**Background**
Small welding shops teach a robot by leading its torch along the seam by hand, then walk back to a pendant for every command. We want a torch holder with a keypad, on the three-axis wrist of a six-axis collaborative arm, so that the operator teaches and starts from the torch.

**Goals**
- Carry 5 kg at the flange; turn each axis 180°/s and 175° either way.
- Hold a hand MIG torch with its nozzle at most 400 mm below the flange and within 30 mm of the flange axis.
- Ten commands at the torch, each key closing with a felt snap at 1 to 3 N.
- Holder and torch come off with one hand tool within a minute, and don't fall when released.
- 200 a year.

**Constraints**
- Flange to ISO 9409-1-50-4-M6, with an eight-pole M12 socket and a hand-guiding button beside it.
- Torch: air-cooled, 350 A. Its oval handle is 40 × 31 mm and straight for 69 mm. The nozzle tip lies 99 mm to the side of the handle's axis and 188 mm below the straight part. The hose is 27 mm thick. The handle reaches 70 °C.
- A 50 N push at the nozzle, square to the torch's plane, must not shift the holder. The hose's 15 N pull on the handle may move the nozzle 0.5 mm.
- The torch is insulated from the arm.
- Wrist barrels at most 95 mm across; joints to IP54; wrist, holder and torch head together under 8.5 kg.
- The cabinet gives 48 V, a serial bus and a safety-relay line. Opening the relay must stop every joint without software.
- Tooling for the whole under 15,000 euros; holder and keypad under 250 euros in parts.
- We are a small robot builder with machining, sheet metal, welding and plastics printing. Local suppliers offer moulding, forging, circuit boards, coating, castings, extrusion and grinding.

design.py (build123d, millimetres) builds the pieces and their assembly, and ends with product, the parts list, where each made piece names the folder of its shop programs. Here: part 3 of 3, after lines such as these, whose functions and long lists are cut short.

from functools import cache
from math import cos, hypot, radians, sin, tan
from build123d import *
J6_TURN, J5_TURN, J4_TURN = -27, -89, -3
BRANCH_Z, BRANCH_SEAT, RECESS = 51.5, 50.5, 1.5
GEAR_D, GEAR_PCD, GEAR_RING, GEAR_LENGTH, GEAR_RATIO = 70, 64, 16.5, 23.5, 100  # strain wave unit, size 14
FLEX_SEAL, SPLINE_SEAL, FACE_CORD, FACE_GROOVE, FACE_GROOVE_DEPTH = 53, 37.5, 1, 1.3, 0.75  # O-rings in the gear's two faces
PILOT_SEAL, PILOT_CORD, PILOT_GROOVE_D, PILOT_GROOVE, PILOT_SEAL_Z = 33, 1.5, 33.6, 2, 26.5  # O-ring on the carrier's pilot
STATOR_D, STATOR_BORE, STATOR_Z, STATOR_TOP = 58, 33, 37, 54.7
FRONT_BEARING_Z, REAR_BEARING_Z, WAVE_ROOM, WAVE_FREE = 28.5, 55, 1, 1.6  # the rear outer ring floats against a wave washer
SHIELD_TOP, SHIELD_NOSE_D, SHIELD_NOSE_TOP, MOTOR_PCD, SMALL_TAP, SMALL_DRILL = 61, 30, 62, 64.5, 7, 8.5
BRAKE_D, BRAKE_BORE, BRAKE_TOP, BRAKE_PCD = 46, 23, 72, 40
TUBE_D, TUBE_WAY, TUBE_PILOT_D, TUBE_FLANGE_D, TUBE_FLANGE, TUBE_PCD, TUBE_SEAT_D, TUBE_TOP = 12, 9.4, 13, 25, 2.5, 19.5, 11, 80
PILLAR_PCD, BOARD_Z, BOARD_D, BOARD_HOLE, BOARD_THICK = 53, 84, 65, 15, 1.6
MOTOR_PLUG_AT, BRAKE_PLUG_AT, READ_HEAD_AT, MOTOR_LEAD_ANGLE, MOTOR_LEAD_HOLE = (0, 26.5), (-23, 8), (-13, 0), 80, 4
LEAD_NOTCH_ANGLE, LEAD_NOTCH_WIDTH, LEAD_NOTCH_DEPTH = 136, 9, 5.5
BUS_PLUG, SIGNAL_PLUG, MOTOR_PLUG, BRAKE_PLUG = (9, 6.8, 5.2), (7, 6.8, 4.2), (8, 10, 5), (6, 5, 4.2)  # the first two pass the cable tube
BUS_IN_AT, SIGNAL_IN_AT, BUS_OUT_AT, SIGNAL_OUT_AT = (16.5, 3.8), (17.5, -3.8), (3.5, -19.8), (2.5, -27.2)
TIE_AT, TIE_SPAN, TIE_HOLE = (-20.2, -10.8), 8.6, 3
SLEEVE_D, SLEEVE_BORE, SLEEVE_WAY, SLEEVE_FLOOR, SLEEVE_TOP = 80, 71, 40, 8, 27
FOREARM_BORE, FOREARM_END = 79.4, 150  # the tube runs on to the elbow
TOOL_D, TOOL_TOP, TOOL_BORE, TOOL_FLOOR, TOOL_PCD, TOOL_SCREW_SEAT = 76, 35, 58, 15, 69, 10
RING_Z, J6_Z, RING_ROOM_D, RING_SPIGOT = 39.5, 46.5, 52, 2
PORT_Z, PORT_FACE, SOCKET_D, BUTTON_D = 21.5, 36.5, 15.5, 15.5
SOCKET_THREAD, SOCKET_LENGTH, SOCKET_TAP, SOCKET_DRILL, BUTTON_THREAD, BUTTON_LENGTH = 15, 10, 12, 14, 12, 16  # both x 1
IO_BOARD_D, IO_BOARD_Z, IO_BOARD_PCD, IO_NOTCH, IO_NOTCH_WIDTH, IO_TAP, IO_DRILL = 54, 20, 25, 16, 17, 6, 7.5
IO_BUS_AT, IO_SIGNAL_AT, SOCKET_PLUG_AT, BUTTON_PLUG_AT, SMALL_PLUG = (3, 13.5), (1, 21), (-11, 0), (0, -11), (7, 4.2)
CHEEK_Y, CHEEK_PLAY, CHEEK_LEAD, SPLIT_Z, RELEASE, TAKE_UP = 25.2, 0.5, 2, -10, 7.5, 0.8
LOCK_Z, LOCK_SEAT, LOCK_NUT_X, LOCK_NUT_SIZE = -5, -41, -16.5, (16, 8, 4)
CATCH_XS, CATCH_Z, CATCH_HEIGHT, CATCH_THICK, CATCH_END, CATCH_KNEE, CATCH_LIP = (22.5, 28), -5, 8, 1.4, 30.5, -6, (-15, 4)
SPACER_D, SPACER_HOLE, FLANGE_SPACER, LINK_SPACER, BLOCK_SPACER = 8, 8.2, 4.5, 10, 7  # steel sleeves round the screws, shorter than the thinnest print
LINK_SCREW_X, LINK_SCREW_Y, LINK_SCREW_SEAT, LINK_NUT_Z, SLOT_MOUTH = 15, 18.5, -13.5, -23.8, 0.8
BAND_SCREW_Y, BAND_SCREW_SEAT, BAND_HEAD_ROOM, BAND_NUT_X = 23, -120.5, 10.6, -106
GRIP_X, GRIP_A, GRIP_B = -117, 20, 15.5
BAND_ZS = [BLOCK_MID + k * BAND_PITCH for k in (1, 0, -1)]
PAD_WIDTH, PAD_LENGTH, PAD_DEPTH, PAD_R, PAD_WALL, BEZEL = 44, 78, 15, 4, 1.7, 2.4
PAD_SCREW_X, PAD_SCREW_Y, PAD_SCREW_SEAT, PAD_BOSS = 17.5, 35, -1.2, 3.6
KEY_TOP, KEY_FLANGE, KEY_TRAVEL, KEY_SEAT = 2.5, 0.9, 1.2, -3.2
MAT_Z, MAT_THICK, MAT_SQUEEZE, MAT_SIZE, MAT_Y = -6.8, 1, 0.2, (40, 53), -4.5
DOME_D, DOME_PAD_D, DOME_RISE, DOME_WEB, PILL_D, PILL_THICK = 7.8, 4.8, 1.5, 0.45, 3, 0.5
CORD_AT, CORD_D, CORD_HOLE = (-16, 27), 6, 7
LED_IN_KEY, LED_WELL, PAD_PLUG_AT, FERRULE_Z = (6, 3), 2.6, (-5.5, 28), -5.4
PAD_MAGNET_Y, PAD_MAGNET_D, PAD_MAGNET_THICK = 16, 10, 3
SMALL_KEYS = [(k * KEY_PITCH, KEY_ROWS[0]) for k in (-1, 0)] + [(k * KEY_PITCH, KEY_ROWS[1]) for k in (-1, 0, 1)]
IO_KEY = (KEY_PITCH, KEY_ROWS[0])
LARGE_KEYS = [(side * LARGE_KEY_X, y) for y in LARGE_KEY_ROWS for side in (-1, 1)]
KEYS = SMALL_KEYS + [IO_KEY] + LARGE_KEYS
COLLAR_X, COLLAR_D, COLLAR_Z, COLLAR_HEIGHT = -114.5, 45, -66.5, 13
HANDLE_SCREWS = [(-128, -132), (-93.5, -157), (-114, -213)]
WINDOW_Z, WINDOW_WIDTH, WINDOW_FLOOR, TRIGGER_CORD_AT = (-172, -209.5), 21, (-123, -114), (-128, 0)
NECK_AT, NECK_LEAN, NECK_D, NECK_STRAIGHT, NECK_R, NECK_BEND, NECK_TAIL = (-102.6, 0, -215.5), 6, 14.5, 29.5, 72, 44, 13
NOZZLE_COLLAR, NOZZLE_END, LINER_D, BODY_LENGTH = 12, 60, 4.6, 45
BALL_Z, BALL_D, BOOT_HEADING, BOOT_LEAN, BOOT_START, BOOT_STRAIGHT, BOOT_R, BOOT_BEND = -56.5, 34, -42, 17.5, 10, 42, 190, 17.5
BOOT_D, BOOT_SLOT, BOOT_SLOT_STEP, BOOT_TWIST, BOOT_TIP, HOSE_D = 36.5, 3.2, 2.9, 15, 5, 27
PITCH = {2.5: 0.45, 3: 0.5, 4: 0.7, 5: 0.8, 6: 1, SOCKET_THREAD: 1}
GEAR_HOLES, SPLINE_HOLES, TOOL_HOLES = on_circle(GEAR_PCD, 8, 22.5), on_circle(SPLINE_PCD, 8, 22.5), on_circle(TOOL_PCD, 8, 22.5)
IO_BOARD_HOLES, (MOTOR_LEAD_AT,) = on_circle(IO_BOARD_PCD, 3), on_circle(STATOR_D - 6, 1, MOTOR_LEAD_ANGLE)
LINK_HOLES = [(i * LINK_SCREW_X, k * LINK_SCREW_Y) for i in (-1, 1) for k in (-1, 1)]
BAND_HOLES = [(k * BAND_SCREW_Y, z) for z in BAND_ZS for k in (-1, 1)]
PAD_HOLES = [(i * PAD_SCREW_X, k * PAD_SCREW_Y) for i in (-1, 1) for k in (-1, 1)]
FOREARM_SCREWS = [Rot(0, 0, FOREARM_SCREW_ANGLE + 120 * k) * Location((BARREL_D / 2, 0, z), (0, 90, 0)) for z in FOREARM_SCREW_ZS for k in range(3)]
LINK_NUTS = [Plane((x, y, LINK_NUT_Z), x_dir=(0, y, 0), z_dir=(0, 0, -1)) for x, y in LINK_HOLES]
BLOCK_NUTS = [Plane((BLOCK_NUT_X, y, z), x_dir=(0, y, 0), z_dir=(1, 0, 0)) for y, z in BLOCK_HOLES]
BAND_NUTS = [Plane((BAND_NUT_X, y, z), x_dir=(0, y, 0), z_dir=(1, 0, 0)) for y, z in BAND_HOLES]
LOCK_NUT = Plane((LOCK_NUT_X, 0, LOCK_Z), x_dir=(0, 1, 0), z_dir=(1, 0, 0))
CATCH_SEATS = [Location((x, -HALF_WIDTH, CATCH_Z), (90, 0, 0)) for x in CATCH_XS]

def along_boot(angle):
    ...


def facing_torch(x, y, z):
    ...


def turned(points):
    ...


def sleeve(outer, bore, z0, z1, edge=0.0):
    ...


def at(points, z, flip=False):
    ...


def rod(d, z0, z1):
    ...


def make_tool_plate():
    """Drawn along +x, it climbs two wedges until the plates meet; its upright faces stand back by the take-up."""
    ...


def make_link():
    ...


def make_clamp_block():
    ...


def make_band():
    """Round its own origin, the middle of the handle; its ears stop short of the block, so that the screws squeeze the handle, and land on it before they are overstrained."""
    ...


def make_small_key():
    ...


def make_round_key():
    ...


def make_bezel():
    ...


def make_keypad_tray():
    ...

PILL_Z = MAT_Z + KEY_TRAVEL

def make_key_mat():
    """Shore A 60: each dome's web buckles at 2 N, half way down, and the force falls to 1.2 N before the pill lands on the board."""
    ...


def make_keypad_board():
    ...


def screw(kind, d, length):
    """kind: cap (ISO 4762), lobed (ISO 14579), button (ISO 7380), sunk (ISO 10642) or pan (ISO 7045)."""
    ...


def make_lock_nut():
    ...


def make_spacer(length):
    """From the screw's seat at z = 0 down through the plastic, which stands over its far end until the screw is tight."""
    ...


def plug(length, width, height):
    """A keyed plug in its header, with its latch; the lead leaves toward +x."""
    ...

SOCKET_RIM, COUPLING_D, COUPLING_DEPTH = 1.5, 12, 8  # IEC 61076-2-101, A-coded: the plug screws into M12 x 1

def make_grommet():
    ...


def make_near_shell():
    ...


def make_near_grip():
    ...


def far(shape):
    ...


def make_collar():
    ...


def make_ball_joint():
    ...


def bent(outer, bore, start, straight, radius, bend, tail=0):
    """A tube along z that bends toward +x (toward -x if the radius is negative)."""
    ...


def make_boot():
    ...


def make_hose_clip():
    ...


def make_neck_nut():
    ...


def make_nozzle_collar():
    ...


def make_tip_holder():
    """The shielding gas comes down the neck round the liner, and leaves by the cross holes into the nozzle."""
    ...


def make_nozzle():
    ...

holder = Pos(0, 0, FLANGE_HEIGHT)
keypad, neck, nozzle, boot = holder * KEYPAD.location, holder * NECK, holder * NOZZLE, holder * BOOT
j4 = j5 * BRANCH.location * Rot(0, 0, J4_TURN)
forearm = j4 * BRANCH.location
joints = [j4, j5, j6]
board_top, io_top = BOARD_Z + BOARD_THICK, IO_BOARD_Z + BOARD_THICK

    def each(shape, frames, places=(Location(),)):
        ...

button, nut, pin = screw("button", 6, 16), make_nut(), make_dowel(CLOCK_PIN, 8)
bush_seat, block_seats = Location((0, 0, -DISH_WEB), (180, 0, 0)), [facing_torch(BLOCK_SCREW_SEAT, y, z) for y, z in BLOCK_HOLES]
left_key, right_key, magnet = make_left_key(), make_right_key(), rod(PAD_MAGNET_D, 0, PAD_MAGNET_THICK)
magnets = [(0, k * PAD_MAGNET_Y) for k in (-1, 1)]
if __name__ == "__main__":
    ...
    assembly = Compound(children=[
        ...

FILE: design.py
        *each(screw("pan", 2.5, 6), [holder], [p * Pos(0, 0, CATCH_THICK) for p in CATCH_SEATS]),  # Catch screw
        holder * LOCK_NUT.location * make_lock_nut(),  # Lock nut-1
        holder * facing_torch(LOCK_SEAT, 0, LOCK_Z) * sleeve(10, 5.3, 0, 1),  # Lock washer-1
        holder * facing_torch(LOCK_SEAT - 1, 0, LOCK_Z) * screw("cap", 5, 30),  # Lock screw-1
        holder * make_tool_plate(),  # Tool plate-1
        holder * make_link(),  # Link-1
        holder * make_clamp_block(),  # Clamp block-1
        *each(nut, [holder], LINK_NUTS + BLOCK_NUTS + BAND_NUTS),  # Nut
        *each(make_spacer(LINK_SPACER), [holder], at(LINK_HOLES, LINK_SCREW_SEAT)),  # Link spacer
        *each(button, [holder], at(LINK_HOLES, LINK_SCREW_SEAT)),  # Link screw
        *each(make_spacer(BLOCK_SPACER), [holder], block_seats),  # Block spacer
        *each(button, [holder], block_seats),  # Block screw
        *each(make_band(), [holder], [Pos(GRIP_X, 0, z) for z in BAND_ZS]),  # Band
        *each(screw("lobed", 6, 20), [holder], [facing_torch(BAND_SCREW_SEAT, y, z) for y, z in BAND_HOLES]),  # Band screw
        keypad * make_keypad_tray(),  # Keypad tray-1
        *each(magnet, [keypad], at(magnets, -PAD_DEPTH) + at(magnets, -PAD_DEPTH - PAD_MAGNET_THICK)),  # Magnet
        *each(sleeve(3.5, 2.5, -4, 0), [keypad], at(PAD_HOLES, -BEZEL)),  # Insert
        keypad * Pos(0, 0, MAT_Z - BOARD_THICK) * make_keypad_board(),  # Keypad board-1
        keypad * Location((*PAD_PLUG_AT, MAT_Z - BOARD_THICK), (180, 0, 90)) * plug(SMALL_PLUG[0], 8.5, SMALL_PLUG[1]),  # Keypad plug-1
        keypad * make_key_mat(),  # Key mat-1
        *each(rod(PILL_D, 0, PILL_THICK), [keypad], at(KEYS, PILL_Z)),  # Contact pill
        *each(make_small_key(), [keypad], at(SMALL_KEYS, 0)),  # User key
        keypad * Pos(*IO_KEY) * make_round_key(),  # IO key-1
        keypad * Pos(*LARGE_KEYS[0]) * left_key,  # Undo key-1
        keypad * Pos(*LARGE_KEYS[1]) * right_key,  # Delete key-1
        keypad * Pos(*LARGE_KEYS[2]) * left_key,  # Mode key-1
        keypad * Pos(*LARGE_KEYS[3]) * right_key,  # Start key-1
        keypad * make_bezel(),  # Bezel-1
        keypad * Pos(*CORD_AT) * make_grommet(),  # Grommet-1
        keypad * Pos(*CORD_AT) * sleeve(8, CORD_D, FERRULE_Z, -BEZEL - 1),  # Ferrule-1
        *each(screw("pan", 2.5, 6), [keypad], at(PAD_HOLES, PAD_SCREW_SEAT)),  # Bezel screw
        holder * make_near_shell(),  # Near shell-1
        holder * far(make_near_shell()),  # Far shell-1
        holder * make_near_grip(),  # Near grip-1
        holder * far(make_near_grip()),  # Far grip-1
        *each(turned([(0, -5), (1.25, -5), (1.25, 5), (2.4, 5), (2.4, 7), (0, 7)]), [holder], [Location((x, 0, z), (90, 0, 0)) for x, z in HANDLE_SCREWS]),  # Handle pin
        holder * Pos(TRIGGER_CORD_AT[0] + 0.5, 0, -160) * Rot(0, 90, 0) * Pos(0, 0, -3) * plug(8, 9, 6),  # Trigger plug-1
        holder * Pos(COLLAR_X, 0, COLLAR_Z) * make_collar(),  # Collar-1
        boot * make_ball_joint(),  # Ball joint-1
        boot * make_boot(),  # Boot-1
        boot * make_hose_clip(),  # Hose clip-1
        neck * sleeve(NECK_D, LINER_D + 1.4, -BODY_LENGTH, 0),  # Torch body-1
        neck * make_neck_nut(),  # Neck nut-1
        neck * bent(NECK_D, LINER_D + 1.4, 0, NECK_STRAIGHT, -NECK_R, NECK_BEND, NECK_TAIL + NOZZLE_COLLAR),  # Neck-1
        neck * bent(LINER_D, 1.6, -BODY_LENGTH, NECK_STRAIGHT, -NECK_R, NECK_BEND, NECK_TAIL + NOZZLE_COLLAR + 14),  # Liner-1
        nozzle * make_nozzle_collar(),  # Nozzle collar-1
        nozzle * make_tip_holder(),  # Tip holder-1
        nozzle * sleeve(16.9, 11, NOZZLE_COLLAR, NOZZLE_COLLAR + 10),  # Diffuser-1
        nozzle * turned([(0.55, 32), (3, 32), (3, 39), (4, 39), (4, 54), (2.2, 59), (0.55, 59)]),  # Contact tip-1
        nozzle * make_nozzle(),  # Nozzle-1
    ])

    # ------------------------------------------------------------ Pieces
    def made(folder, material, finish):
        return {"folder": folder, "material": material, "finish": finish}

    def bought(name, finish, material, grams=None, **more):
        return {"bought": name, "finish": finish, "material": material, **({"grams": grams} if grams else {}), **more}

    def threads(d, holes, z0, z1, male=False, pitch=None):
        return [{"male": male, "d": d, "pitch": pitch or PITCH[d], "from": [x, y, z0], "to": [x, y, z1]} for x, y in holes]

    ARM, DARK, ALLOY = "#e4e4e2 paint", "#54575b plastic", "aluminium 6061-T6"
    GEAR = "strain wave reducer, high-torque hat type, size 14, 100:1, with crossed-roller bearing"
    MOTOR, BRAKE = "frameless servo motor 58 mm, 48 V, 0.45 N m", "spring-applied brake 48 V 5 W, 0.32 N m"
    TORCH = "air-cooled MIG hand torch 350 A"
    torch = {
        "Near shell": ("#c9281f plastic", "PA6-GF30"), "Far shell": ("#c9281f plastic", "PA6-GF30"), "Near grip": ("black rubber", "TPE"), "Far grip": ("black rubber", "TPE"),
        "Handle pin": ("blackened steel", "steel"), "Trigger plug": ("white plastic", "PA6"), "Collar": ("#232325 plastic", "PA6-GF30"), "Ball joint": ("#232325 plastic", "PA6-GF30"),
        "Boot": ("#232325 plastic", "PA6"), "Hose clip": ("stainless steel", "stainless steel 304"), "Torch body": ("brass", "brass"), "Neck nut": ("brass", "brass"),
        "Neck": ("#7d7b78 paint", "copper"), "Liner": ("steel", "steel"), "Nozzle collar": ("brass", "brass"), "Tip holder": ("brass", "brass"),
        "Diffuser": ("white plastic", "ceramic"), "Contact tip": ("copper", "copper"), "Nozzle": ("copper", "copper")}
    standard = {
        "Sleeve screw": "ISO4762 M3x16", "Forearm screw": "ISO10642 M3x8", "Gear screw": "ISO4762 M3x25", "Spline screw": "ISO4762 M3x12", "Motor screw": "ISO4762 M4x40",
        "Tube screw": "ISO4762 M2.5x8", "Shield screw": "ISO4762 M2.5x10", "Brake screw": "ISO4762 M2.5x16", "Board screw": "ISO4762 M3x6", "Tool board screw": "ISO4762 M3x5",
        "Cap screw": "ISO10642 M2.5x8", "Tool screw": "ISO4762 M2.5x30", "Bearing inner": "BEARING 6803", "Bearing outer": "BEARING 6803",
        "Cap seal": "ORING 68x2", "Flexspline seal": f"ORING {FLEX_SEAL}x{FACE_CORD}", "Spline seal": f"ORING {SPLINE_SEAL}x{FACE_CORD}", "Pilot seal": f"ORING {PILOT_SEAL}x{PILOT_CORD}",
        **dict.fromkeys(("Clocking pin", "Sleeve pin", "Gear pin", "Stator pin", "Shield pin"), "ISO2338 3x8"), "Spline pin": "ISO2338 3x12", "Dowel": "ISO2338 6x12",
        "Washer": "ISO7089 M6", "Flange screw": "ISO7380 M6x16", "Lock washer": "ISO7089 M5", "Lock screw": "ISO4762 M5x30", "Nut": "ISO4032 M6",
        "Link screw": "ISO7380 M6x16", "Block screw": "ISO7380 M6x16", "Magnet": "MAGNET 10x3", "Insert": "INSERT M2.5x4", "Bezel screw": "ISO7045 M2.5x6",
        "Catch insert": "INSERT M2.5x4", "Catch screw": "ISO7045 M2.5x6"}
    bright = ("Lock screw", "Lock washer", "Bezel screw", "Catch screw", "Nut", "Cap screw", "Forearm screw")
    pieces = {
        "Forearm tube": made("forearm_tube", ALLOY, ARM),
        "Forearm sleeve": made("forearm_sleeve", ALLOY, "aluminium"),
        "Wrist housing": made("wrist_housing", "aluminium A356", ARM),
        "Tool housing": made("tool_housing", "aluminium A356", ARM),
        "End cap": made("end_cap", ALLOY, ARM),
        "Motor carrier": made("motor_carrier", ALLOY, "aluminium"),
        "End shield": made("end_shield", ALLOY, "aluminium"),
        "Rotor shaft": made("rotor_shaft", "alloy steel 42CrMo4", "steel"),
        "Encoder hub": made("encoder_hub", ALLOY, "aluminium"),
        "Cable tube": made("cable_tube", "alloy steel 42CrMo4", "steel"),
        "Drive board": made("drive_board", "FR4", "green plastic"),
        "Output ring": made("output_ring", ALLOY, "anodised aluminium"),
        "Tool flange": made("tool_flange", ALLOY, "anodised aluminium"),
        "Tool board": made("tool_board", "FR4", "green plastic"),
        "Centring ring": made("centring_ring", ALLOY, "aluminium"),
        "Flange plate": made("flange_plate", "ASA", DARK),
        "Tool plate": made("tool_plate", "ASA", DARK),
        "Link": made("link", "ASA", DARK),
        "Clamp block": made("clamp_block", "ASA", DARK),
        "Band": made("band", "ASA", "#66717f plastic"),
        "Catch": made("catch", "PA12", "#626462 plastic"),
        "Keypad tray": made("keypad_tray", "PA12", "#626462 plastic"),
        "Bezel": made("bezel", "PA12", "#626462 plastic"),
        "Key mat": made("key_mat", "silicone", "light grey rubber"),
        "Keypad board": made("keypad_board", "FR4", "green plastic"),
        "User key": made("small_key", "resin", "#b4b0a8 plastic"),
        "IO key": made("round_key", "resin", "#b8382e plastic"),
        "Undo key": made("left_key", "resin", "#c9c3b8 plastic"),
        "Mode key": made("left_key", "resin", "#dcc6a0 plastic"),  # translucent
        "Delete key": made("right_key", "resin", "#ea8418 plastic"),
        "Start key": made("right_key", "resin", "#b0301a plastic"),
        "Flexspline": bought(GEAR, "steel", "steel", 245),
        "Circular spline": bought(GEAR, "steel", "steel", 165, threads=threads(3, SPLINE_HOLES, GEAR_LENGTH, GEAR_RING)),
        "Wave generator": bought(GEAR, "steel", "steel", 40),
        "Lip seal": bought("rotary lip seal 70 x 80 x 5", "black rubber", "rubber NBR", 6),
        "Input seal": bought("rotary lip seal 17 x 25 x 3", "black rubber", "rubber FKM", 1),
        "Tube seal": bought("rotary lip seal 12 x 18 x 3", "black rubber", "rubber FKM", 0.6),
        "Wave washer": bought(f"wave washer for a 26 mm bearing seat, {WAVE_FREE} free, 25 N at {WAVE_ROOM}", "steel", "spring steel", 0.3, flexible=True),
        "Stator": bought(MOTOR, "copper", "steel", 170),
        "Rotor": bought(MOTOR, "blackened steel", "steel", 50),
        "Brake": bought(BRAKE, "zinc steel", "steel", 105),
        "Brake disc": bought(BRAKE, "blackened steel", "steel", 20),
        "Motor encoder ring": bought("magnetic encoder ring 34 x 26", "blackened steel", "steel", 6),
        "Output encoder ring": bought("magnetic encoder ring 22 x 11", "blackened steel", "steel", 5),
        "Read head": bought("two-track magnetic encoder read head 3.3 V", "black plastic", "PBT-GF30", 1),
        **{name: bought("shielded ball bearing 6701, 12 x 18 x 4", "steel", "steel", grams) for name, grams in (("Steady bearing", 2), ("Steady bearing inner", 1))},

        **{name: bought(f"hexagon pillar M3 x {high}, male and female", "brass", "brass", threads=threads(3, [(0, 0)], 0, -5, True) + threads(3, [(0, 0)], high, high - socket))
           for name, high, socket in (("Pillar", BOARD_Z - SHIELD_TOP, 7), ("Short pillar", IO_BOARD_Z - TOOL_FLOOR, 4))},
        **{name: bought("keyed 2-way plug and header, 3 mm pitch, 10 A", "white plastic", "PA6", 0.8) for name in ("Bus plug", "Tool bus plug")},
        "Motor plug": bought("keyed 3-way plug and header, 2.5 mm pitch, 5 A", "white plastic", "PA6", 1),
        "Brake plug": bought("keyed 2-way plug and header, 2 mm pitch, 2 A", "white plastic", "PA6", 0.5),
        **{name: bought(f"keyed {ways}-way plug and header, 1.25 mm pitch, 1 A", "white plastic", "PA6", 0.5)
           for name, ways in (("Signal plug", 4), ("Tool signal plug", 4), ("Keypad plug", 4), ("Socket plug", 8), ("Button plug", 2))},
        "Tool socket": bought("M12 panel socket, 8 poles, body M15 x 1", "black plastic", "brass", 10,
                              threads=threads(SOCKET_THREAD, [(0, 0)], 0, -SOCKET_LENGTH, True) + threads(COUPLING_D, [(0, 0)], SOCKET_RIM, SOCKET_RIM - COUPLING_DEPTH, pitch=1)),
        "Drag button": bought("M12 push button 24 V, IP65", "stainless steel", "stainless steel 304", 9, threads=threads(BUTTON_THREAD, [(0, 0)], 0, -BUTTON_LENGTH, True, 1)),
        "Band screw": bought("hexalobular socket cap screw ISO 14579 M6 x 20", "stainless steel", "stainless steel 304", threads=threads(6, [(0, 0)], 0, -20, True)),
        "Lock nut": bought("slot nut M5, 16 x 8 x 4", "zinc steel", "steel", threads=threads(5, [(0, 0)], 0, LOCK_NUT_SIZE[2])),
        **{f"{name} spacer": bought(f"steel spacer sleeve 8 x 6.4, {length} long", "zinc steel", "steel") for name, length in (("Flange", FLANGE_SPACER), ("Link", LINK_SPACER), ("Block", BLOCK_SPACER))},
        "Cable tie": bought("cable tie 2 mm", "black plastic", "PA6", 0.1, flexible=True),
        "Contact pill": bought("carbon contact pill 3 x 0.5", "black rubber", "silicone", 0.01),
        "Ferrule": bought("crimp ring for 6 mm cable", "brass", "brass", 0.4),
        **{name: bought(f"slit cable bush for a {hole} mm hole", "black rubber", "rubber NBR", 0.2) for name, hole in (("Tube bush", TUBE_WAY), ("Inlet bush", TUBE_PILOT_D))},
        "Lead bush": bought("cable bush for a 4 mm hole", "black rubber", "rubber NBR", 0.05),
        "Grommet": bought("grommet for 6 mm cable", "black rubber", "rubber NBR", 0.3),
        **{name: bought(TORCH, *look) for name, look in torch.items()},
        **{name: {"bought": size, **({"finish": "stainless steel"} if name in bright else {})} for name, size in standard.items()},
    }

    # ------------------------------------------------------------ Bodies, joints and order; k counts J4, J5, J6
    def copies(name, count, start=0):
        return [f"{name}-{start + i + 1}" for i in range(count)]

    def of(k, name, count=1):
        return copies(name, count, k * count)

    def point(frame, *p):
        return [round(v, 3) for v in (frame * Pos(*p)).position]

    def way(frame, *d):
        return [round(v, 5) for v in (frame * Pos(*d)).position - frame.position]

    def put(names, frame, d, travel):
        return {"put": names, "from": way(frame, *d), "travel": travel}

    BACK, MOUTH = (0, 0, 1), (0, 0, -1)
    AXES, LINKS = ["J4", "J5", "J6"], ["forearm", "wrist 1", "wrist 2", "flange"]
    RANGES = [[-175 - turn, 175 - turn] for turn in (J4_TURN, J5_TURN, J6_TURN)]  # each axis turns 175 degrees both ways from its zero
    housings = ["Wrist housing-1", "Wrist housing-2", "Tool housing-1", "Output ring-1"]
    fixed = {"Lip seal": 1, "Circular spline": 1, "Spline seal": 1, "Spline pin": 1, "Motor carrier": 1, "Pilot seal": 1, "Input seal": 1, "Spline screw": 8, "Stator": 1, "Stator pin": 1,
             "Bearing outer": 2, "Wave washer": 1, "End shield": 1, "Shield pin": 1, "Shield screw": 2, "Lead bush": 1, "Motor screw": 4, "Brake": 1, "Brake screw": 3, "Pillar": 3,
             "Drive board": 1, "Read head": 1, "Bus plug": 2, "Signal plug": 2, "Motor plug": 1, "Brake plug": 1, "Cable tie": 1, "Board screw": 3, "End cap": 1, "Cap seal": 1, "Cap screw": 4}
    driven = {"Flexspline": 1, "Flexspline seal": 1, "Gear pin": 1, "Gear screw": 8, "Cable tube": 1, "Tube screw": 3, "Tube bush": 2, "Steady bearing inner": 1, "Output encoder ring": 1}
    spinning = {"Wave generator": 1, "Tube seal": 1, "Rotor shaft": 1, "Rotor": 1, "Bearing inner": 2, "Brake disc": 1, "Encoder hub": 1, "Steady bearing": 1, "Motor encoder ring": 1}
    bodies = {link: [name] for link, name in zip(LINKS, housings)}
    joins, axes, couples, drives = [["Sleeve pin-1", housings[0], "glue"], ["Inlet bush-1", housings[0], "press"]], [], [], []
    order = [{"put": [housings[0]]}, {"put": ["Inlet bush-1"], "path": [way(forearm, 0, 0, -12), way(j4, 0, 0, 70)]}, put(["Sleeve pin-1"], forearm, BACK, 10),
             put(["Forearm sleeve-1"], forearm, BACK, 10), put(copies("Sleeve screw", 8), forearm, BACK, 40), put(["Forearm tube-1"], forearm, BACK, 30),
             *[put([name], forearm * place, BACK, 12) for name, place in zip(copies("Forearm screw", 6), FOREARM_SCREWS)]]

    for k, (name, j) in enumerate(zip(AXES, joints)):
        def one(piece):
            return f"{piece}-{k + 1}"

        for body, group in ((LINKS[k], fixed), (LINKS[k + 1], driven), (f"{name} rotor", spinning)):
            bodies.setdefault(body, []).extend(c for piece, count in group.items() for c in of(k, piece, count))
        line = {"type": "hinge", "on": LINKS[k], "at": point(j, 0, 0, 0), "axis": way(j, *MOUTH)}
        axes += [{"name": name, "moves": LINKS[k + 1], "range": RANGES[k], **line}, {"name": f"{name} rotor", "moves": f"{name} rotor", **line}]
        couples.append({"follows": f"{name} rotor", "drive": name, "ratio": -GEAR_RATIO, "between": [one("Wave generator"), one("Flexspline")], "unit": True})
        # The motor's 0.45 N m makes 29 N m at 65% efficiency; the reducer sets the lasting torque, by its limit for average torque (its figure for rated life is 10 N m)
        drives.append({"joint": name, "by": [one("Stator"), one("Rotor")], "rated": 14, "peak": 28, "speed": 180, "brake": True})
        inner, outer = of(k, "Bearing inner", 2), of(k, "Bearing outer", 2)
        bushes = of(k, "Tube bush", 2)
        plugs = [one("Motor plug"), one("Brake plug"), *of(k, "Bus plug", 2), *of(k, "Signal plug", 2)]
        # The round seats are bonded with retaining compound; the encoder hub's and the output ring's is a weak grade, so that they pull off for service.
        # The rear bearing's outer ring is left free, and the cable tube's flange and screws take sealant,
        # as do the gear's output seat and the joints of the forearm sleeve and the tool flange
        glued = [("Stator", "Motor carrier"), ("Stator pin", "Motor carrier"), ("Shield pin", "Motor carrier"), ("Spline pin", "Circular spline"), ("Rotor", "Rotor shaft"), ("Wave generator", "Rotor shaft"),
                 ("Encoder hub", "Rotor shaft"), ("Steady bearing", "Encoder hub"), ("Motor encoder ring", "Encoder hub"), ("Output encoder ring", "Cable tube")]
        pressed = [("Input seal", "Motor carrier"), ("Tube seal", "Wave generator"), ("Lead bush", "End shield")]
        joins += [*[[one(a), one(b), "glue"] for a, b in glued], [one("Gear pin"), housings[k + 1], "glue"], [outer[0], one("Motor carrier"), "glue"],
                  *[[one(a), one(b), "press"] for a, b in pressed], [one("Lip seal"), housings[k], "press"], *[[bush, one("Cable tube"), "press"] for bush in bushes],
                  *[[ring, one("Rotor shaft"), "press"] for ring in inner], *[[p, one("Drive board"), "solder"] for p in [one("Read head"), *plugs]], [one("Cable tie"), one("Drive board"), "tie"]]
        order += [
            put([one("Lip seal")], j, MOUTH, 10),
            {"group": f"{name} output", "steps": [
                {"put": [housings[k + 1]]}, put([one("Gear pin")], j, BACK, 10), put([one("Cable tube")], j, BACK, 10), put(of(k, "Tube screw", 3), j, BACK, 90),
                {"put": bushes[:1], "path": [way(j, 0, 0, -12), *[way(nxt, 0, 0, 70) for nxt in joints[k + 1:k + 2]]]},
                {"group": f"{name} gear", "steps": [{"put": [one("Flexspline"), one("Circular spline")]}, put([one("Flexspline seal")], j, MOUTH, 5), put([one("Spline seal"), one("Spline pin")], j, BACK, 8)]},
                put([f"@{name} gear"], j, BACK, 85), put(of(k, "Gear screw", 8), j, BACK, 30)]},
            put([f"@{name} output"], j, MOUTH, 85), put(of(k, "Spline screw", 8), j, BACK, 95),
            {"group": f"{name} motor", "steps": [
                {"put": [one("Motor carrier")]}, put([one("Stator pin")], j, (1, 0, 0), 12), put([one("Stator")], j, BACK, 25), put([one("Shield pin")], j, BACK, 10),
                {"group": f"{name} shaft", "steps": [{"put": [one("Rotor shaft")]}, put([one("Rotor")], j, BACK, 40), put([inner[0], outer[0]], j, MOUTH, 20), put([inner[1], outer[1]], j, BACK, 25)]},
                put([f"@{name} shaft"], j, BACK, 45), put([one("Wave washer")], j, BACK, 15), put([one("End shield")], j, BACK, 25), put(of(k, "Shield screw", 2), j, BACK, 25),
                put([one("Lead bush")], j, BACK, 25), put(of(k, "Pillar", 3), j, BACK, 25), put([one("Brake"), one("Brake disc")], j, BACK, 25), put(of(k, "Brake screw", 3), j, BACK, 30),
                {"group": f"{name} hub", "steps": [{"put": [one("Encoder hub")]}, put([one("Steady bearing"), one("Steady bearing inner")], j, BACK, 8), put([one("Motor encoder ring")], j, BACK, 8)]},
                put([f"@{name} hub"], j, BACK, 20), put([one("Pilot seal")], j, MOUTH, 12), put([one("Input seal")], j, MOUTH, 12),
                {"group": f"{name} wave generator", "steps": [{"put": [one("Wave generator")]}, put([one("Tube seal")], j, MOUTH, 6)]}, put([f"@{name} wave generator"], j, MOUTH, 10)]},
            put([f"@{name} motor"], j, BACK, 100), put(of(k, "Motor screw", 4), j, BACK, 90),
            put([one("Output encoder ring")], j, BACK, 35), put(bushes[1:], j, BACK, 35),
            {"group": f"{name} board", "steps": [{"put": [one("Drive board")]}, put([one("Read head")], j, MOUTH, 10), put(plugs, j, BACK, 10), {"put": [one("Cable tie")], "in_place": "tied"}]},
            put([f"@{name} board"], j, BACK, 35), put(of(k, "Board screw", 3), j, BACK, 55),
            {"group": f"{name} cap", "steps": [{"put": [one("End cap")]}, put([one("Cap seal")], j, MOUTH, 8)]},
            put([f"@{name} cap"], j, BACK, 10), put(of(k, "Cap screw", 4), j, BACK, 12)]

    keys = copies("User key", 5) + ["IO key-1", "Undo key-1", "Delete key-1", "Mode key-1", "Start key-1"]
    key_names = [f"key {n}" for n in ("A", "B", "C", "D", "E", "IO", "undo", "delete", "mode", "start")]
    torch_copies = [c for name in torch for c in copies(name, 3 if name == "Handle pin" else 1)]
    io_plugs = ["Tool bus plug-1", "Tool signal plug-1", "Socket plug-1", "Button plug-1"]
    pills, nuts = copies("Contact pill", 10), copies("Nut", 14)
    near_nuts, far_nuts = nuts[0::2], nuts[1::2]
    holder_steps = [
        {"put": ["Link-1"]}, put(near_nuts[:4], holder, (0, -1, 0), 25), put(far_nuts[:4], holder, (0, 1, 0), 25),
        put(["Tool plate-1"], holder, BACK, 10), put(copies("Link spacer", 4), holder, BACK, 25), put(copies("Link screw", 4), holder, BACK, 30),
        put(["Clamp block-1"], holder, (-1, 0, 0), 10), put(copies("Block spacer", 4), holder, (-1, 0, 0), 25), put(copies("Block screw", 4), holder, (-1, 0, 0), 35),
        put(near_nuts[4:], holder, (0, -1, 0), 15), put(far_nuts[4:], holder, (0, 1, 0), 15), put(copies("Magnet", 2, 2), keypad, BACK, 25)]
    # The keypad is built on its bezel, face down: the cord is plugged into the board's back before the tray covers it
    keypad_steps = [
        {"put": ["Bezel-1"]}, put(["Grommet-1"], keypad, BACK, 8), put(["Ferrule-1"], keypad, MOUTH, 8), put(keys, keypad, MOUTH, 10),
        # The pills lie in the mould and are cured into the mat, not put on afterwards
        {"group": "mat", "steps": [{"put": ["Key mat-1"]}, put(pills, keypad, MOUTH, 4)]}, put(["@mat"], keypad, MOUTH, 8),
        {"group": "keypad board", "steps": [{"put": ["Keypad board-1"]}, put(["Keypad plug-1"], keypad, MOUTH, 8)]}, put(["@keypad board"], keypad, MOUTH, 8),
        {"group": "tray", "steps": [{"put": ["Keypad tray-1"]}, put(copies("Magnet", 2), keypad, MOUTH, 8), put(copies("Insert", 4), keypad, BACK, 8)]},
        put(["@tray"], keypad, MOUTH, 14), put(copies("Bezel screw", 4), keypad, BACK, 10)]
    order += [
        {"group": "tool end", "steps": [{"put": ["Tool flange-1"]}, put(["Clocking pin-1"], holder, BACK, 8), put(["Tool socket-1"], holder, (-1, 0, 0), 18), put(["Drag button-1"], holder, (0, -1, 0), 20),
                                        put(copies("Short pillar", 3), holder, BACK, 30), {"group": "tool board", "steps": [{"put": ["Tool board-1"]}, put(io_plugs, holder, BACK, 8)]},
                                        put(["@tool board"], holder, BACK, 20), put(copies("Tool board screw", 3), holder, BACK, 25)]},
        put(["@tool end"], holder, MOUTH, 10), put(copies("Tool screw", 8), holder, MOUTH, 42),
        {"group": "flange plate", "steps": [{"put": ["Flange plate-1"]}, put(copies("Catch insert", 2), holder, (0, -1, 0), 8), put(["Lock nut-1"], holder, BACK, 12), put(["Centring ring-1", "Dowel-1"], holder, BACK, 10)]},
        put(["@flange plate"], holder, MOUTH, 10), put(copies("Flange spacer", 4), holder, MOUTH, 20), put(copies("Washer", 4), holder, MOUTH, 15), put(copies("Flange screw", 4), holder, MOUTH, 30),
        {"group": "holder", "steps": holder_steps}, {"put": ["@holder"], "path": [[-RELEASE, 0, 0], [0, 0, -25]]}, put(["Lock washer-1"], holder, (-1, 0, 0), 10), put(["Lock screw-1"], holder, (-1, 0, 0), 35),
        put(["Catch-1"], holder, (0, -1, 0), 10), put(copies("Catch screw", 2), holder, (0, -1, 0), 12),
        {"group": "keypad", "steps": keypad_steps}, put(["@keypad"], keypad, BACK, 30),
        # The torch comes whole, with its hose; its parts go in at one step
        put(torch_copies, holder, (-1, 0, 0), 45), put(copies("Band", 3), holder, (-1, 0, 0), 30), put(copies("Band screw", 6), holder, (-1, 0, 0), 40)]
    # All nuts are plain, and every screw takes thread lock (a grade for plastics in the holder). Flange, link and block screws: 3 N m, on their steel spacers.
    # Band screws: 0.25 N m, 200 N each. Lock screw: 1 N m, by which the wedges press the plates together with 735 N, against 18 N m of tilt.
    joins += [["Clocking pin-1", "Tool flange-1", "glue"], ["Dowel-1", "Flange plate-1", "glue"], ["Centring ring-1", "Flange plate-1", "glue"],
              *[[c, "Keypad tray-1", "press"] for c in copies("Insert", 4)],  # knurled, and set hot
              *[[c, "Flange plate-1", "press"] for c in copies("Catch insert", 2)],
              *[[c, "Keypad tray-1", "glue"] for c in copies("Magnet", 2)], *[[c, "Link-1", "glue"] for c in copies("Magnet", 2, 2)],
              ["Magnet-1", "Magnet-3", "magnet"], ["Magnet-2", "Magnet-4", "magnet"], ["Keypad plug-1", "Keypad board-1", "solder"],
              *[[p, "Tool board-1", "solder"] for p in io_plugs], ["Grommet-1", "Bezel-1", "snap"], *[[c, "Key mat-1", "overmould"] for c in pills]]
    on_flange = {"Tool flange": 1, "Clocking pin": 1, "Tool screw": 8, "Tool socket": 1, "Drag button": 1, "Flange plate": 1, "Centring ring": 1, "Dowel": 1, "Washer": 4, "Flange screw": 4,
                 "Short pillar": 3, "Tool board": 1, "Tool bus plug": 1, "Tool signal plug": 1, "Socket plug": 1, "Button plug": 1, "Tool board screw": 3, "Flange spacer": 4, "Link spacer": 4, "Block spacer": 4,
                 "Lock nut": 1, "Lock washer": 1, "Lock screw": 1, "Catch": 1, "Catch insert": 2, "Catch screw": 2, "Tool plate": 1, "Link": 1, "Clamp block": 1, "Nut": 14, "Link screw": 4, "Block screw": 4, "Band": 3, "Band screw": 6, "Keypad tray": 1,
                 "Magnet": 4, "Insert": 4, "Keypad board": 1, "Keypad plug": 1, "Key mat": 1, "Contact pill": 10, "Bezel": 1, "Ferrule": 1, "Grommet": 1, "Bezel screw": 4}
    bodies["flange"] += [c for piece, count in on_flange.items() for c in copies(piece, count)] + torch_copies
    bodies.update({name: [key] for name, key in zip(key_names, keys)})
    # Each key is pushed back by its dome in the mat, whose pill goes down with it
    axes += [{"name": name, "type": "slide", "on": "flange", "moves": name, "at": point(keypad, *xy, 0), "axis": way(keypad, *MOUTH), "range": [0, KEY_TRAVEL], "holds_by": "hand"}
             for name, xy in zip(key_names, KEYS)]
    stops = [{"joint": name, "at": end, "between": [key, other]} for name, key in zip(key_names, keys) for end, other in ((0, "Bezel-1"), (KEY_TRAVEL, "Key mat-1"))]

    # Supply rails, all from the controller's cabinet, and fused there:
    #   48 V, 4 A lasting and 10 A peak, by the bus cable: down the forearm to the J4 board, and from board to board through each hollow shaft.
    #     Each drive board's bridge feeds its motor (3.5 A peak) by the motor lead, and measures each phase's current both ways. Braking energy goes back to the cabinet's chopper.
    #     Each makes 12 V for its gate drivers and 3.3 V for its controller and the read head, which is soldered to it and reads both encoder rings.
    #     The tool board ends the bus. It reads the drag button on 3.3 V, and makes 24 V, 0.6 A, for the tool socket.
    #   RUN, 48 V, 0.3 A, beside CAN in the signal cable, through the cabinet's safety relay: it alone feeds the three brake coils (by the brake leads) and enables the gate drivers.
    #     The host's stop button opens that relay: whatever the controllers do and the motors generate, the bridges go off and the brakes fall in.
    #   24 V, 50 mA, and RS-485: the keypad cable, along the hose. The board makes 5 V for its controller, keys and status LED.
    #   Torch trigger: a dry relay contact in the cabinet, by the trigger cable, to the plug in the handle.
    #   Welding current (350 A), shielding gas and wire: the sleeved hose, from the wire feeder. Its length inside the bought handle isn't drawn
    # Bus and signal cables are threaded with their plugs on, and the slit bushes go round them afterwards; each has slack to be plugged above the rim
    def run(body, frame, *marks):
        return [[body, point(frame, *p), way(frame, *d)] for p, d in marks]

    def loose(body, *points):
        return [[body, point(holder, *p)] for p in points]

    def cable(d, finish, through):
        return {"d": d, "finish": finish, "through": through}

    BEND, RISER, PLUG_Z, LOOP_Z = 10, 38, board_top + 2.6, 31.3
    EAST, NORTH, WEST, SOUTH = (1, 0, 0), (0, 1, 0), (-1, 0, 0), (0, -1, 0)
    cables = []
    for side, finish, size, (in_x, in_y), (out_x, out_y), (io_x, io_y) in ((1, "red rubber", BUS_PLUG, BUS_IN_AT, BUS_OUT_AT, IO_BUS_AT), (-1, "blue rubber", SIGNAL_PLUG, SIGNAL_IN_AT, SIGNAL_OUT_AT, IO_SIGNAL_AT)):
        y, mouth = 1.7 * side, size[0] / 2

        def climb(k):
            """In by the branch, an S of slack beside the motor, and up over the board's edge."""
            return run(LINKS[k], joints[k], ((BRANCH_SEAT, y, BRANCH_Z), WEST), ((47, y, BRANCH_Z), WEST), ((36.5, 13 * side, BRANCH_Z - 2), (-0.2, side, -0.15)), ((32.5, 26 * side, 59.5), BACK),
                       ((35, 15 * side, 69), (0.2, -side, 0)), ((RISER, in_y + side, PLUG_Z - 9.4), BACK), ((RISER - BEND, in_y, PLUG_Z), WEST), ((in_x + mouth, in_y, PLUG_Z), WEST))

        def dive(k, twist):
            """A loop through the cable tie, and down the tube, along which the pair twists."""
            tie_x, tie_y = TIE_AT[0] + y, TIE_AT[1]
            return (run(LINKS[k], joints[k], ((out_x - mouth, out_y, PLUG_Z), WEST), ((tie_x + tie_y - out_y, out_y, PLUG_Z), WEST), ((tie_x, tie_y, PLUG_Z), NORTH),
                        ((0.5 - BEND, -y, PLUG_Z), EAST), ((0, -y, PLUG_Z - BEND), MOUTH)) + run(LINKS[k], joints[k] * Rot(0, 0, -twist / 2), ((0, -y, TUBE_TOP / 2), MOUTH)))

        # Under the output ring both lie in a turn of slack, so that the tool flange is plugged before it is offered up
        tool_loop = run("flange", holder, ((0, -y, J6_Z), MOUTH), ((0, -y, LOOP_Z + BEND), MOUTH), ((-BEND, -y, LOOP_Z), WEST), ((y - 21, -11, LOOP_Z), SOUTH), ((-BEND, y - 22, LOOP_Z), EAST),
                        ((2, y - 22, LOOP_Z), EAST), ((20.5 - y, -2, LOOP_Z - 2), (0, 1, -0.2)), ((io_x + mouth, io_y, io_top + 2.6), WEST))
        cables.append(cable(3, finish, run("forearm", forearm, ((0, -y, FOREARM_END), MOUTH), ((0, -y, SLEEVE_TOP), MOUTH)) + climb(0)))
        cables += [cable(3, finish, dive(0, J4_TURN) + climb(1)), cable(3, finish, dive(1, J5_TURN) + climb(2)), cable(3, finish, dive(2, J6_TURN) + tool_loop)]
    mouth, level = SMALL_PLUG[0] / 2, SMALL_PLUG[1] / 2
    cables.append(cable(3, "grey rubber", run("flange", holder, ((SOCKET_LENGTH - PORT_FACE, 0, PORT_Z), EAST), ((SOCKET_PLUG_AT[0] - mouth, 0, io_top + level), EAST))))
    for x, finish in ((-0.7, "red rubber"), (0.7, "black rubber")):
        cables.append(cable(1, finish, run("flange", holder, ((x, BUTTON_LENGTH - PORT_FACE, PORT_Z), NORTH), ((x, BUTTON_PLUG_AT[1] - mouth, io_top + level), NORTH))))
    for link, j in zip(LINKS, joints):  # both leads go part of the way round the brake, up through the board's notch, and into their plugs on top
        def round_brake(angle, radius, z, d):
            return run(link, j * Rot(0, 0, angle), ((radius, 0, z), d))

        cables.append(cable(2.5, "black rubber", run(link, j, ((*MOTOR_LEAD_AT, STATOR_TOP), BACK), ((*MOTOR_LEAD_AT, SHIELD_TOP + 0.8), BACK)) + round_brake(99, 27, 70.5, NORTH) + round_brake(114, 29, 71, NORTH)
                            + round_brake(LEAD_NOTCH_ANGLE - 4, 29.5, 80, BACK) + round_brake(LEAD_NOTCH_ANGLE - 4, 29.5, board_top, BACK)
                            + run(link, j, ((-18, 13.5, 94), (0.15, -1, 0)), ((-9, 6, 92.5), (1, 0, -0.15)), ((0, 15, 89.5), (0, 1, -0.15)), ((0, MOTOR_PLUG_AT[1] - MOTOR_PLUG[0] / 2, PLUG_Z), NORTH))))
        cables.append(cable(1.2, "yellow rubber", round_brake(220, BRAKE_D / 2, 69, EAST) + round_brake(207, 30.5, 69.5, SOUTH) + round_brake(180, 31.5, 71, SOUTH) + round_brake(157, 30.5, 73, SOUTH)
                            + round_brake(LEAD_NOTCH_ANGLE + 5, 30.5, 81, BACK) + round_brake(LEAD_NOTCH_ANGLE + 5, 30.5, BOARD_Z, BACK)
                            + run(link, j, ((BRAKE_PLUG_AT[0], 15, PLUG_Z), SOUTH), ((BRAKE_PLUG_AT[0], BRAKE_PLUG_AT[1] + BRAKE_PLUG[0] / 2, PLUG_Z - 0.3), SOUTH))))
    # The keypad's cores lie in a loop on the tray's floor, long enough to plug the board beside the bezel
    cables.append(cable(1.5, "black rubber", run("flange", keypad, ((*CORD_AT, FERRULE_Z), MOUTH), ((-17, 20, -12.3), SOUTH), ((-17.8, 6, -12.3), SOUTH), ((-13, 1, -12.3), EAST), ((-8.2, 6, -12.3), NORTH),
                                                 ((-8, 16, -12), NORTH), ((PAD_PLUG_AT[0], PAD_PLUG_AT[1] - mouth, MAT_Z - BOARD_THICK - level), NORTH))))
    cables.append(cable(HOSE_D, "#161616 fabric", run("flange", boot, ((0, 0, BOOT_START + 10), BACK), ((0, 0, BOOT_STRAIGHT), BACK)) + run("flange", boot * along_boot(BOOT_BEND), ((0, 0, BOOT_TIP), BACK))
                        + loose("wrist 2", (-50, -52, 79), (-17, -63, 104)) + loose("wrist 1", (23, -72, 134), (77, -81, 163)) + loose("forearm", (127, -92, 180), (190, -104, 196))))
    cables.append(cable(CORD_D, "black rubber", run("flange", keypad, ((*CORD_AT, FERRULE_Z), BACK), ((*CORD_AT, 3), BACK))
                        + loose("flange", (-62, -31, -18), (-65, -18, 1), (-64, -4, 20), (-71, -3, 37), (-84, -12, 52))
                        + loose("wrist 2", (-92, -31, 58), (-86, -48, 64), (-66, -66, 80), (-29, -83, 95)) + loose("wrist 1", (27, -85, 116), (72, -80, 137), (112, -72, 161)) + loose("forearm", (150, -78, 186), (195, -86, 199))))
    cables.append(cable(7, "black rubber", run("flange", holder, ((*TRIGGER_CORD_AT, -164), MOUTH), ((*TRIGGER_CORD_AT, -172), MOUTH))
                        + loose("flange", (-129, -10, -187), (-121, -23, -197), (-105, -26, -200), (-79, -14, -196), (-56, 5, -185), (-45, 24, -167), (-44, 35, -146), (-35, 35, -99), (-16, 35, -47),
                                (-9, 37, -10), (-25, 34, 12), (-48, 24, 24), (-65, 5, 41), (-77, -12, 57))
                        + loose("wrist 2", (-85, -30, 65), (-79, -47, 73), (-62, -61, 86), (-26, -78, 101)) + loose("wrist 1", (31, -81, 122), (75, -76, 144), (113, -70, 168)) + loose("forearm", (150, -78, 193), (195, -88, 206))))

    product = {
        "name": "Smart torch holder with keypad, on a cobot wrist",
        "yearly": 200,
        "part_of": "six-axis collaborative welding arm",
        "stands": False,
        "mounted": ["Forearm tube-1"],
        "pieces": pieces,
        "bodies": bodies,
        "joins": joins,
        "joints": axes,
        "couples": couples,
        "drives": drives,
        "stops": stops,
        "bends": [["Key mat-1", key] for key in keys],
        # The arm's 5 kg include holder and torch, but are counted on top of them
        "tools": [{"on": "Tool flange-1", "at": point(holder, 0, 0, 0), "payload_kg": 5}],
        "cables": cables,
        "order": order,
        "show": [{"move": {"key A": KEY_TRAVEL}, "seconds": 0.25}, {"move": {"key A": 0}, "seconds": 0.25},
                 {"move": {"key start": KEY_TRAVEL}, "seconds": 0.25}, {"move": {"key start": 0}, "seconds": 0.25},
                 {"move": {"J4": 14, "J5": 20, "J6": -25}, "seconds": 1.2}, {"light": True, "seconds": 0.2},
                 *[{"move": {"J4": 14 + 3 * side, "J5": 20 - 8 * (i + 1), "J6": -25 + 10 * (i + 1)}, "seconds": 0.5, "steady": True} for i, side in enumerate((1, -1, 1, -1, 1))],
                 {"move": {"J4": 35, "J5": -10, "J6": 10}, "seconds": 0.8}, {"move": {"J4": 0, "J5": 0, "J6": 0}, "seconds": 0.7}],
        "spec": {"grams": 7000, "volts": 48, "mates": [["Flange plate-1", "PCD 50"]],
                 "loads": [{"on": "Nozzle-1", "newtons": 50, "way": [0, 1, 0], "at": point(nozzle, 0, 0, NOZZLE_END)}, {"on": "Near shell-1", "newtons": 15, "way": [0, 0, -1]}]},
    }
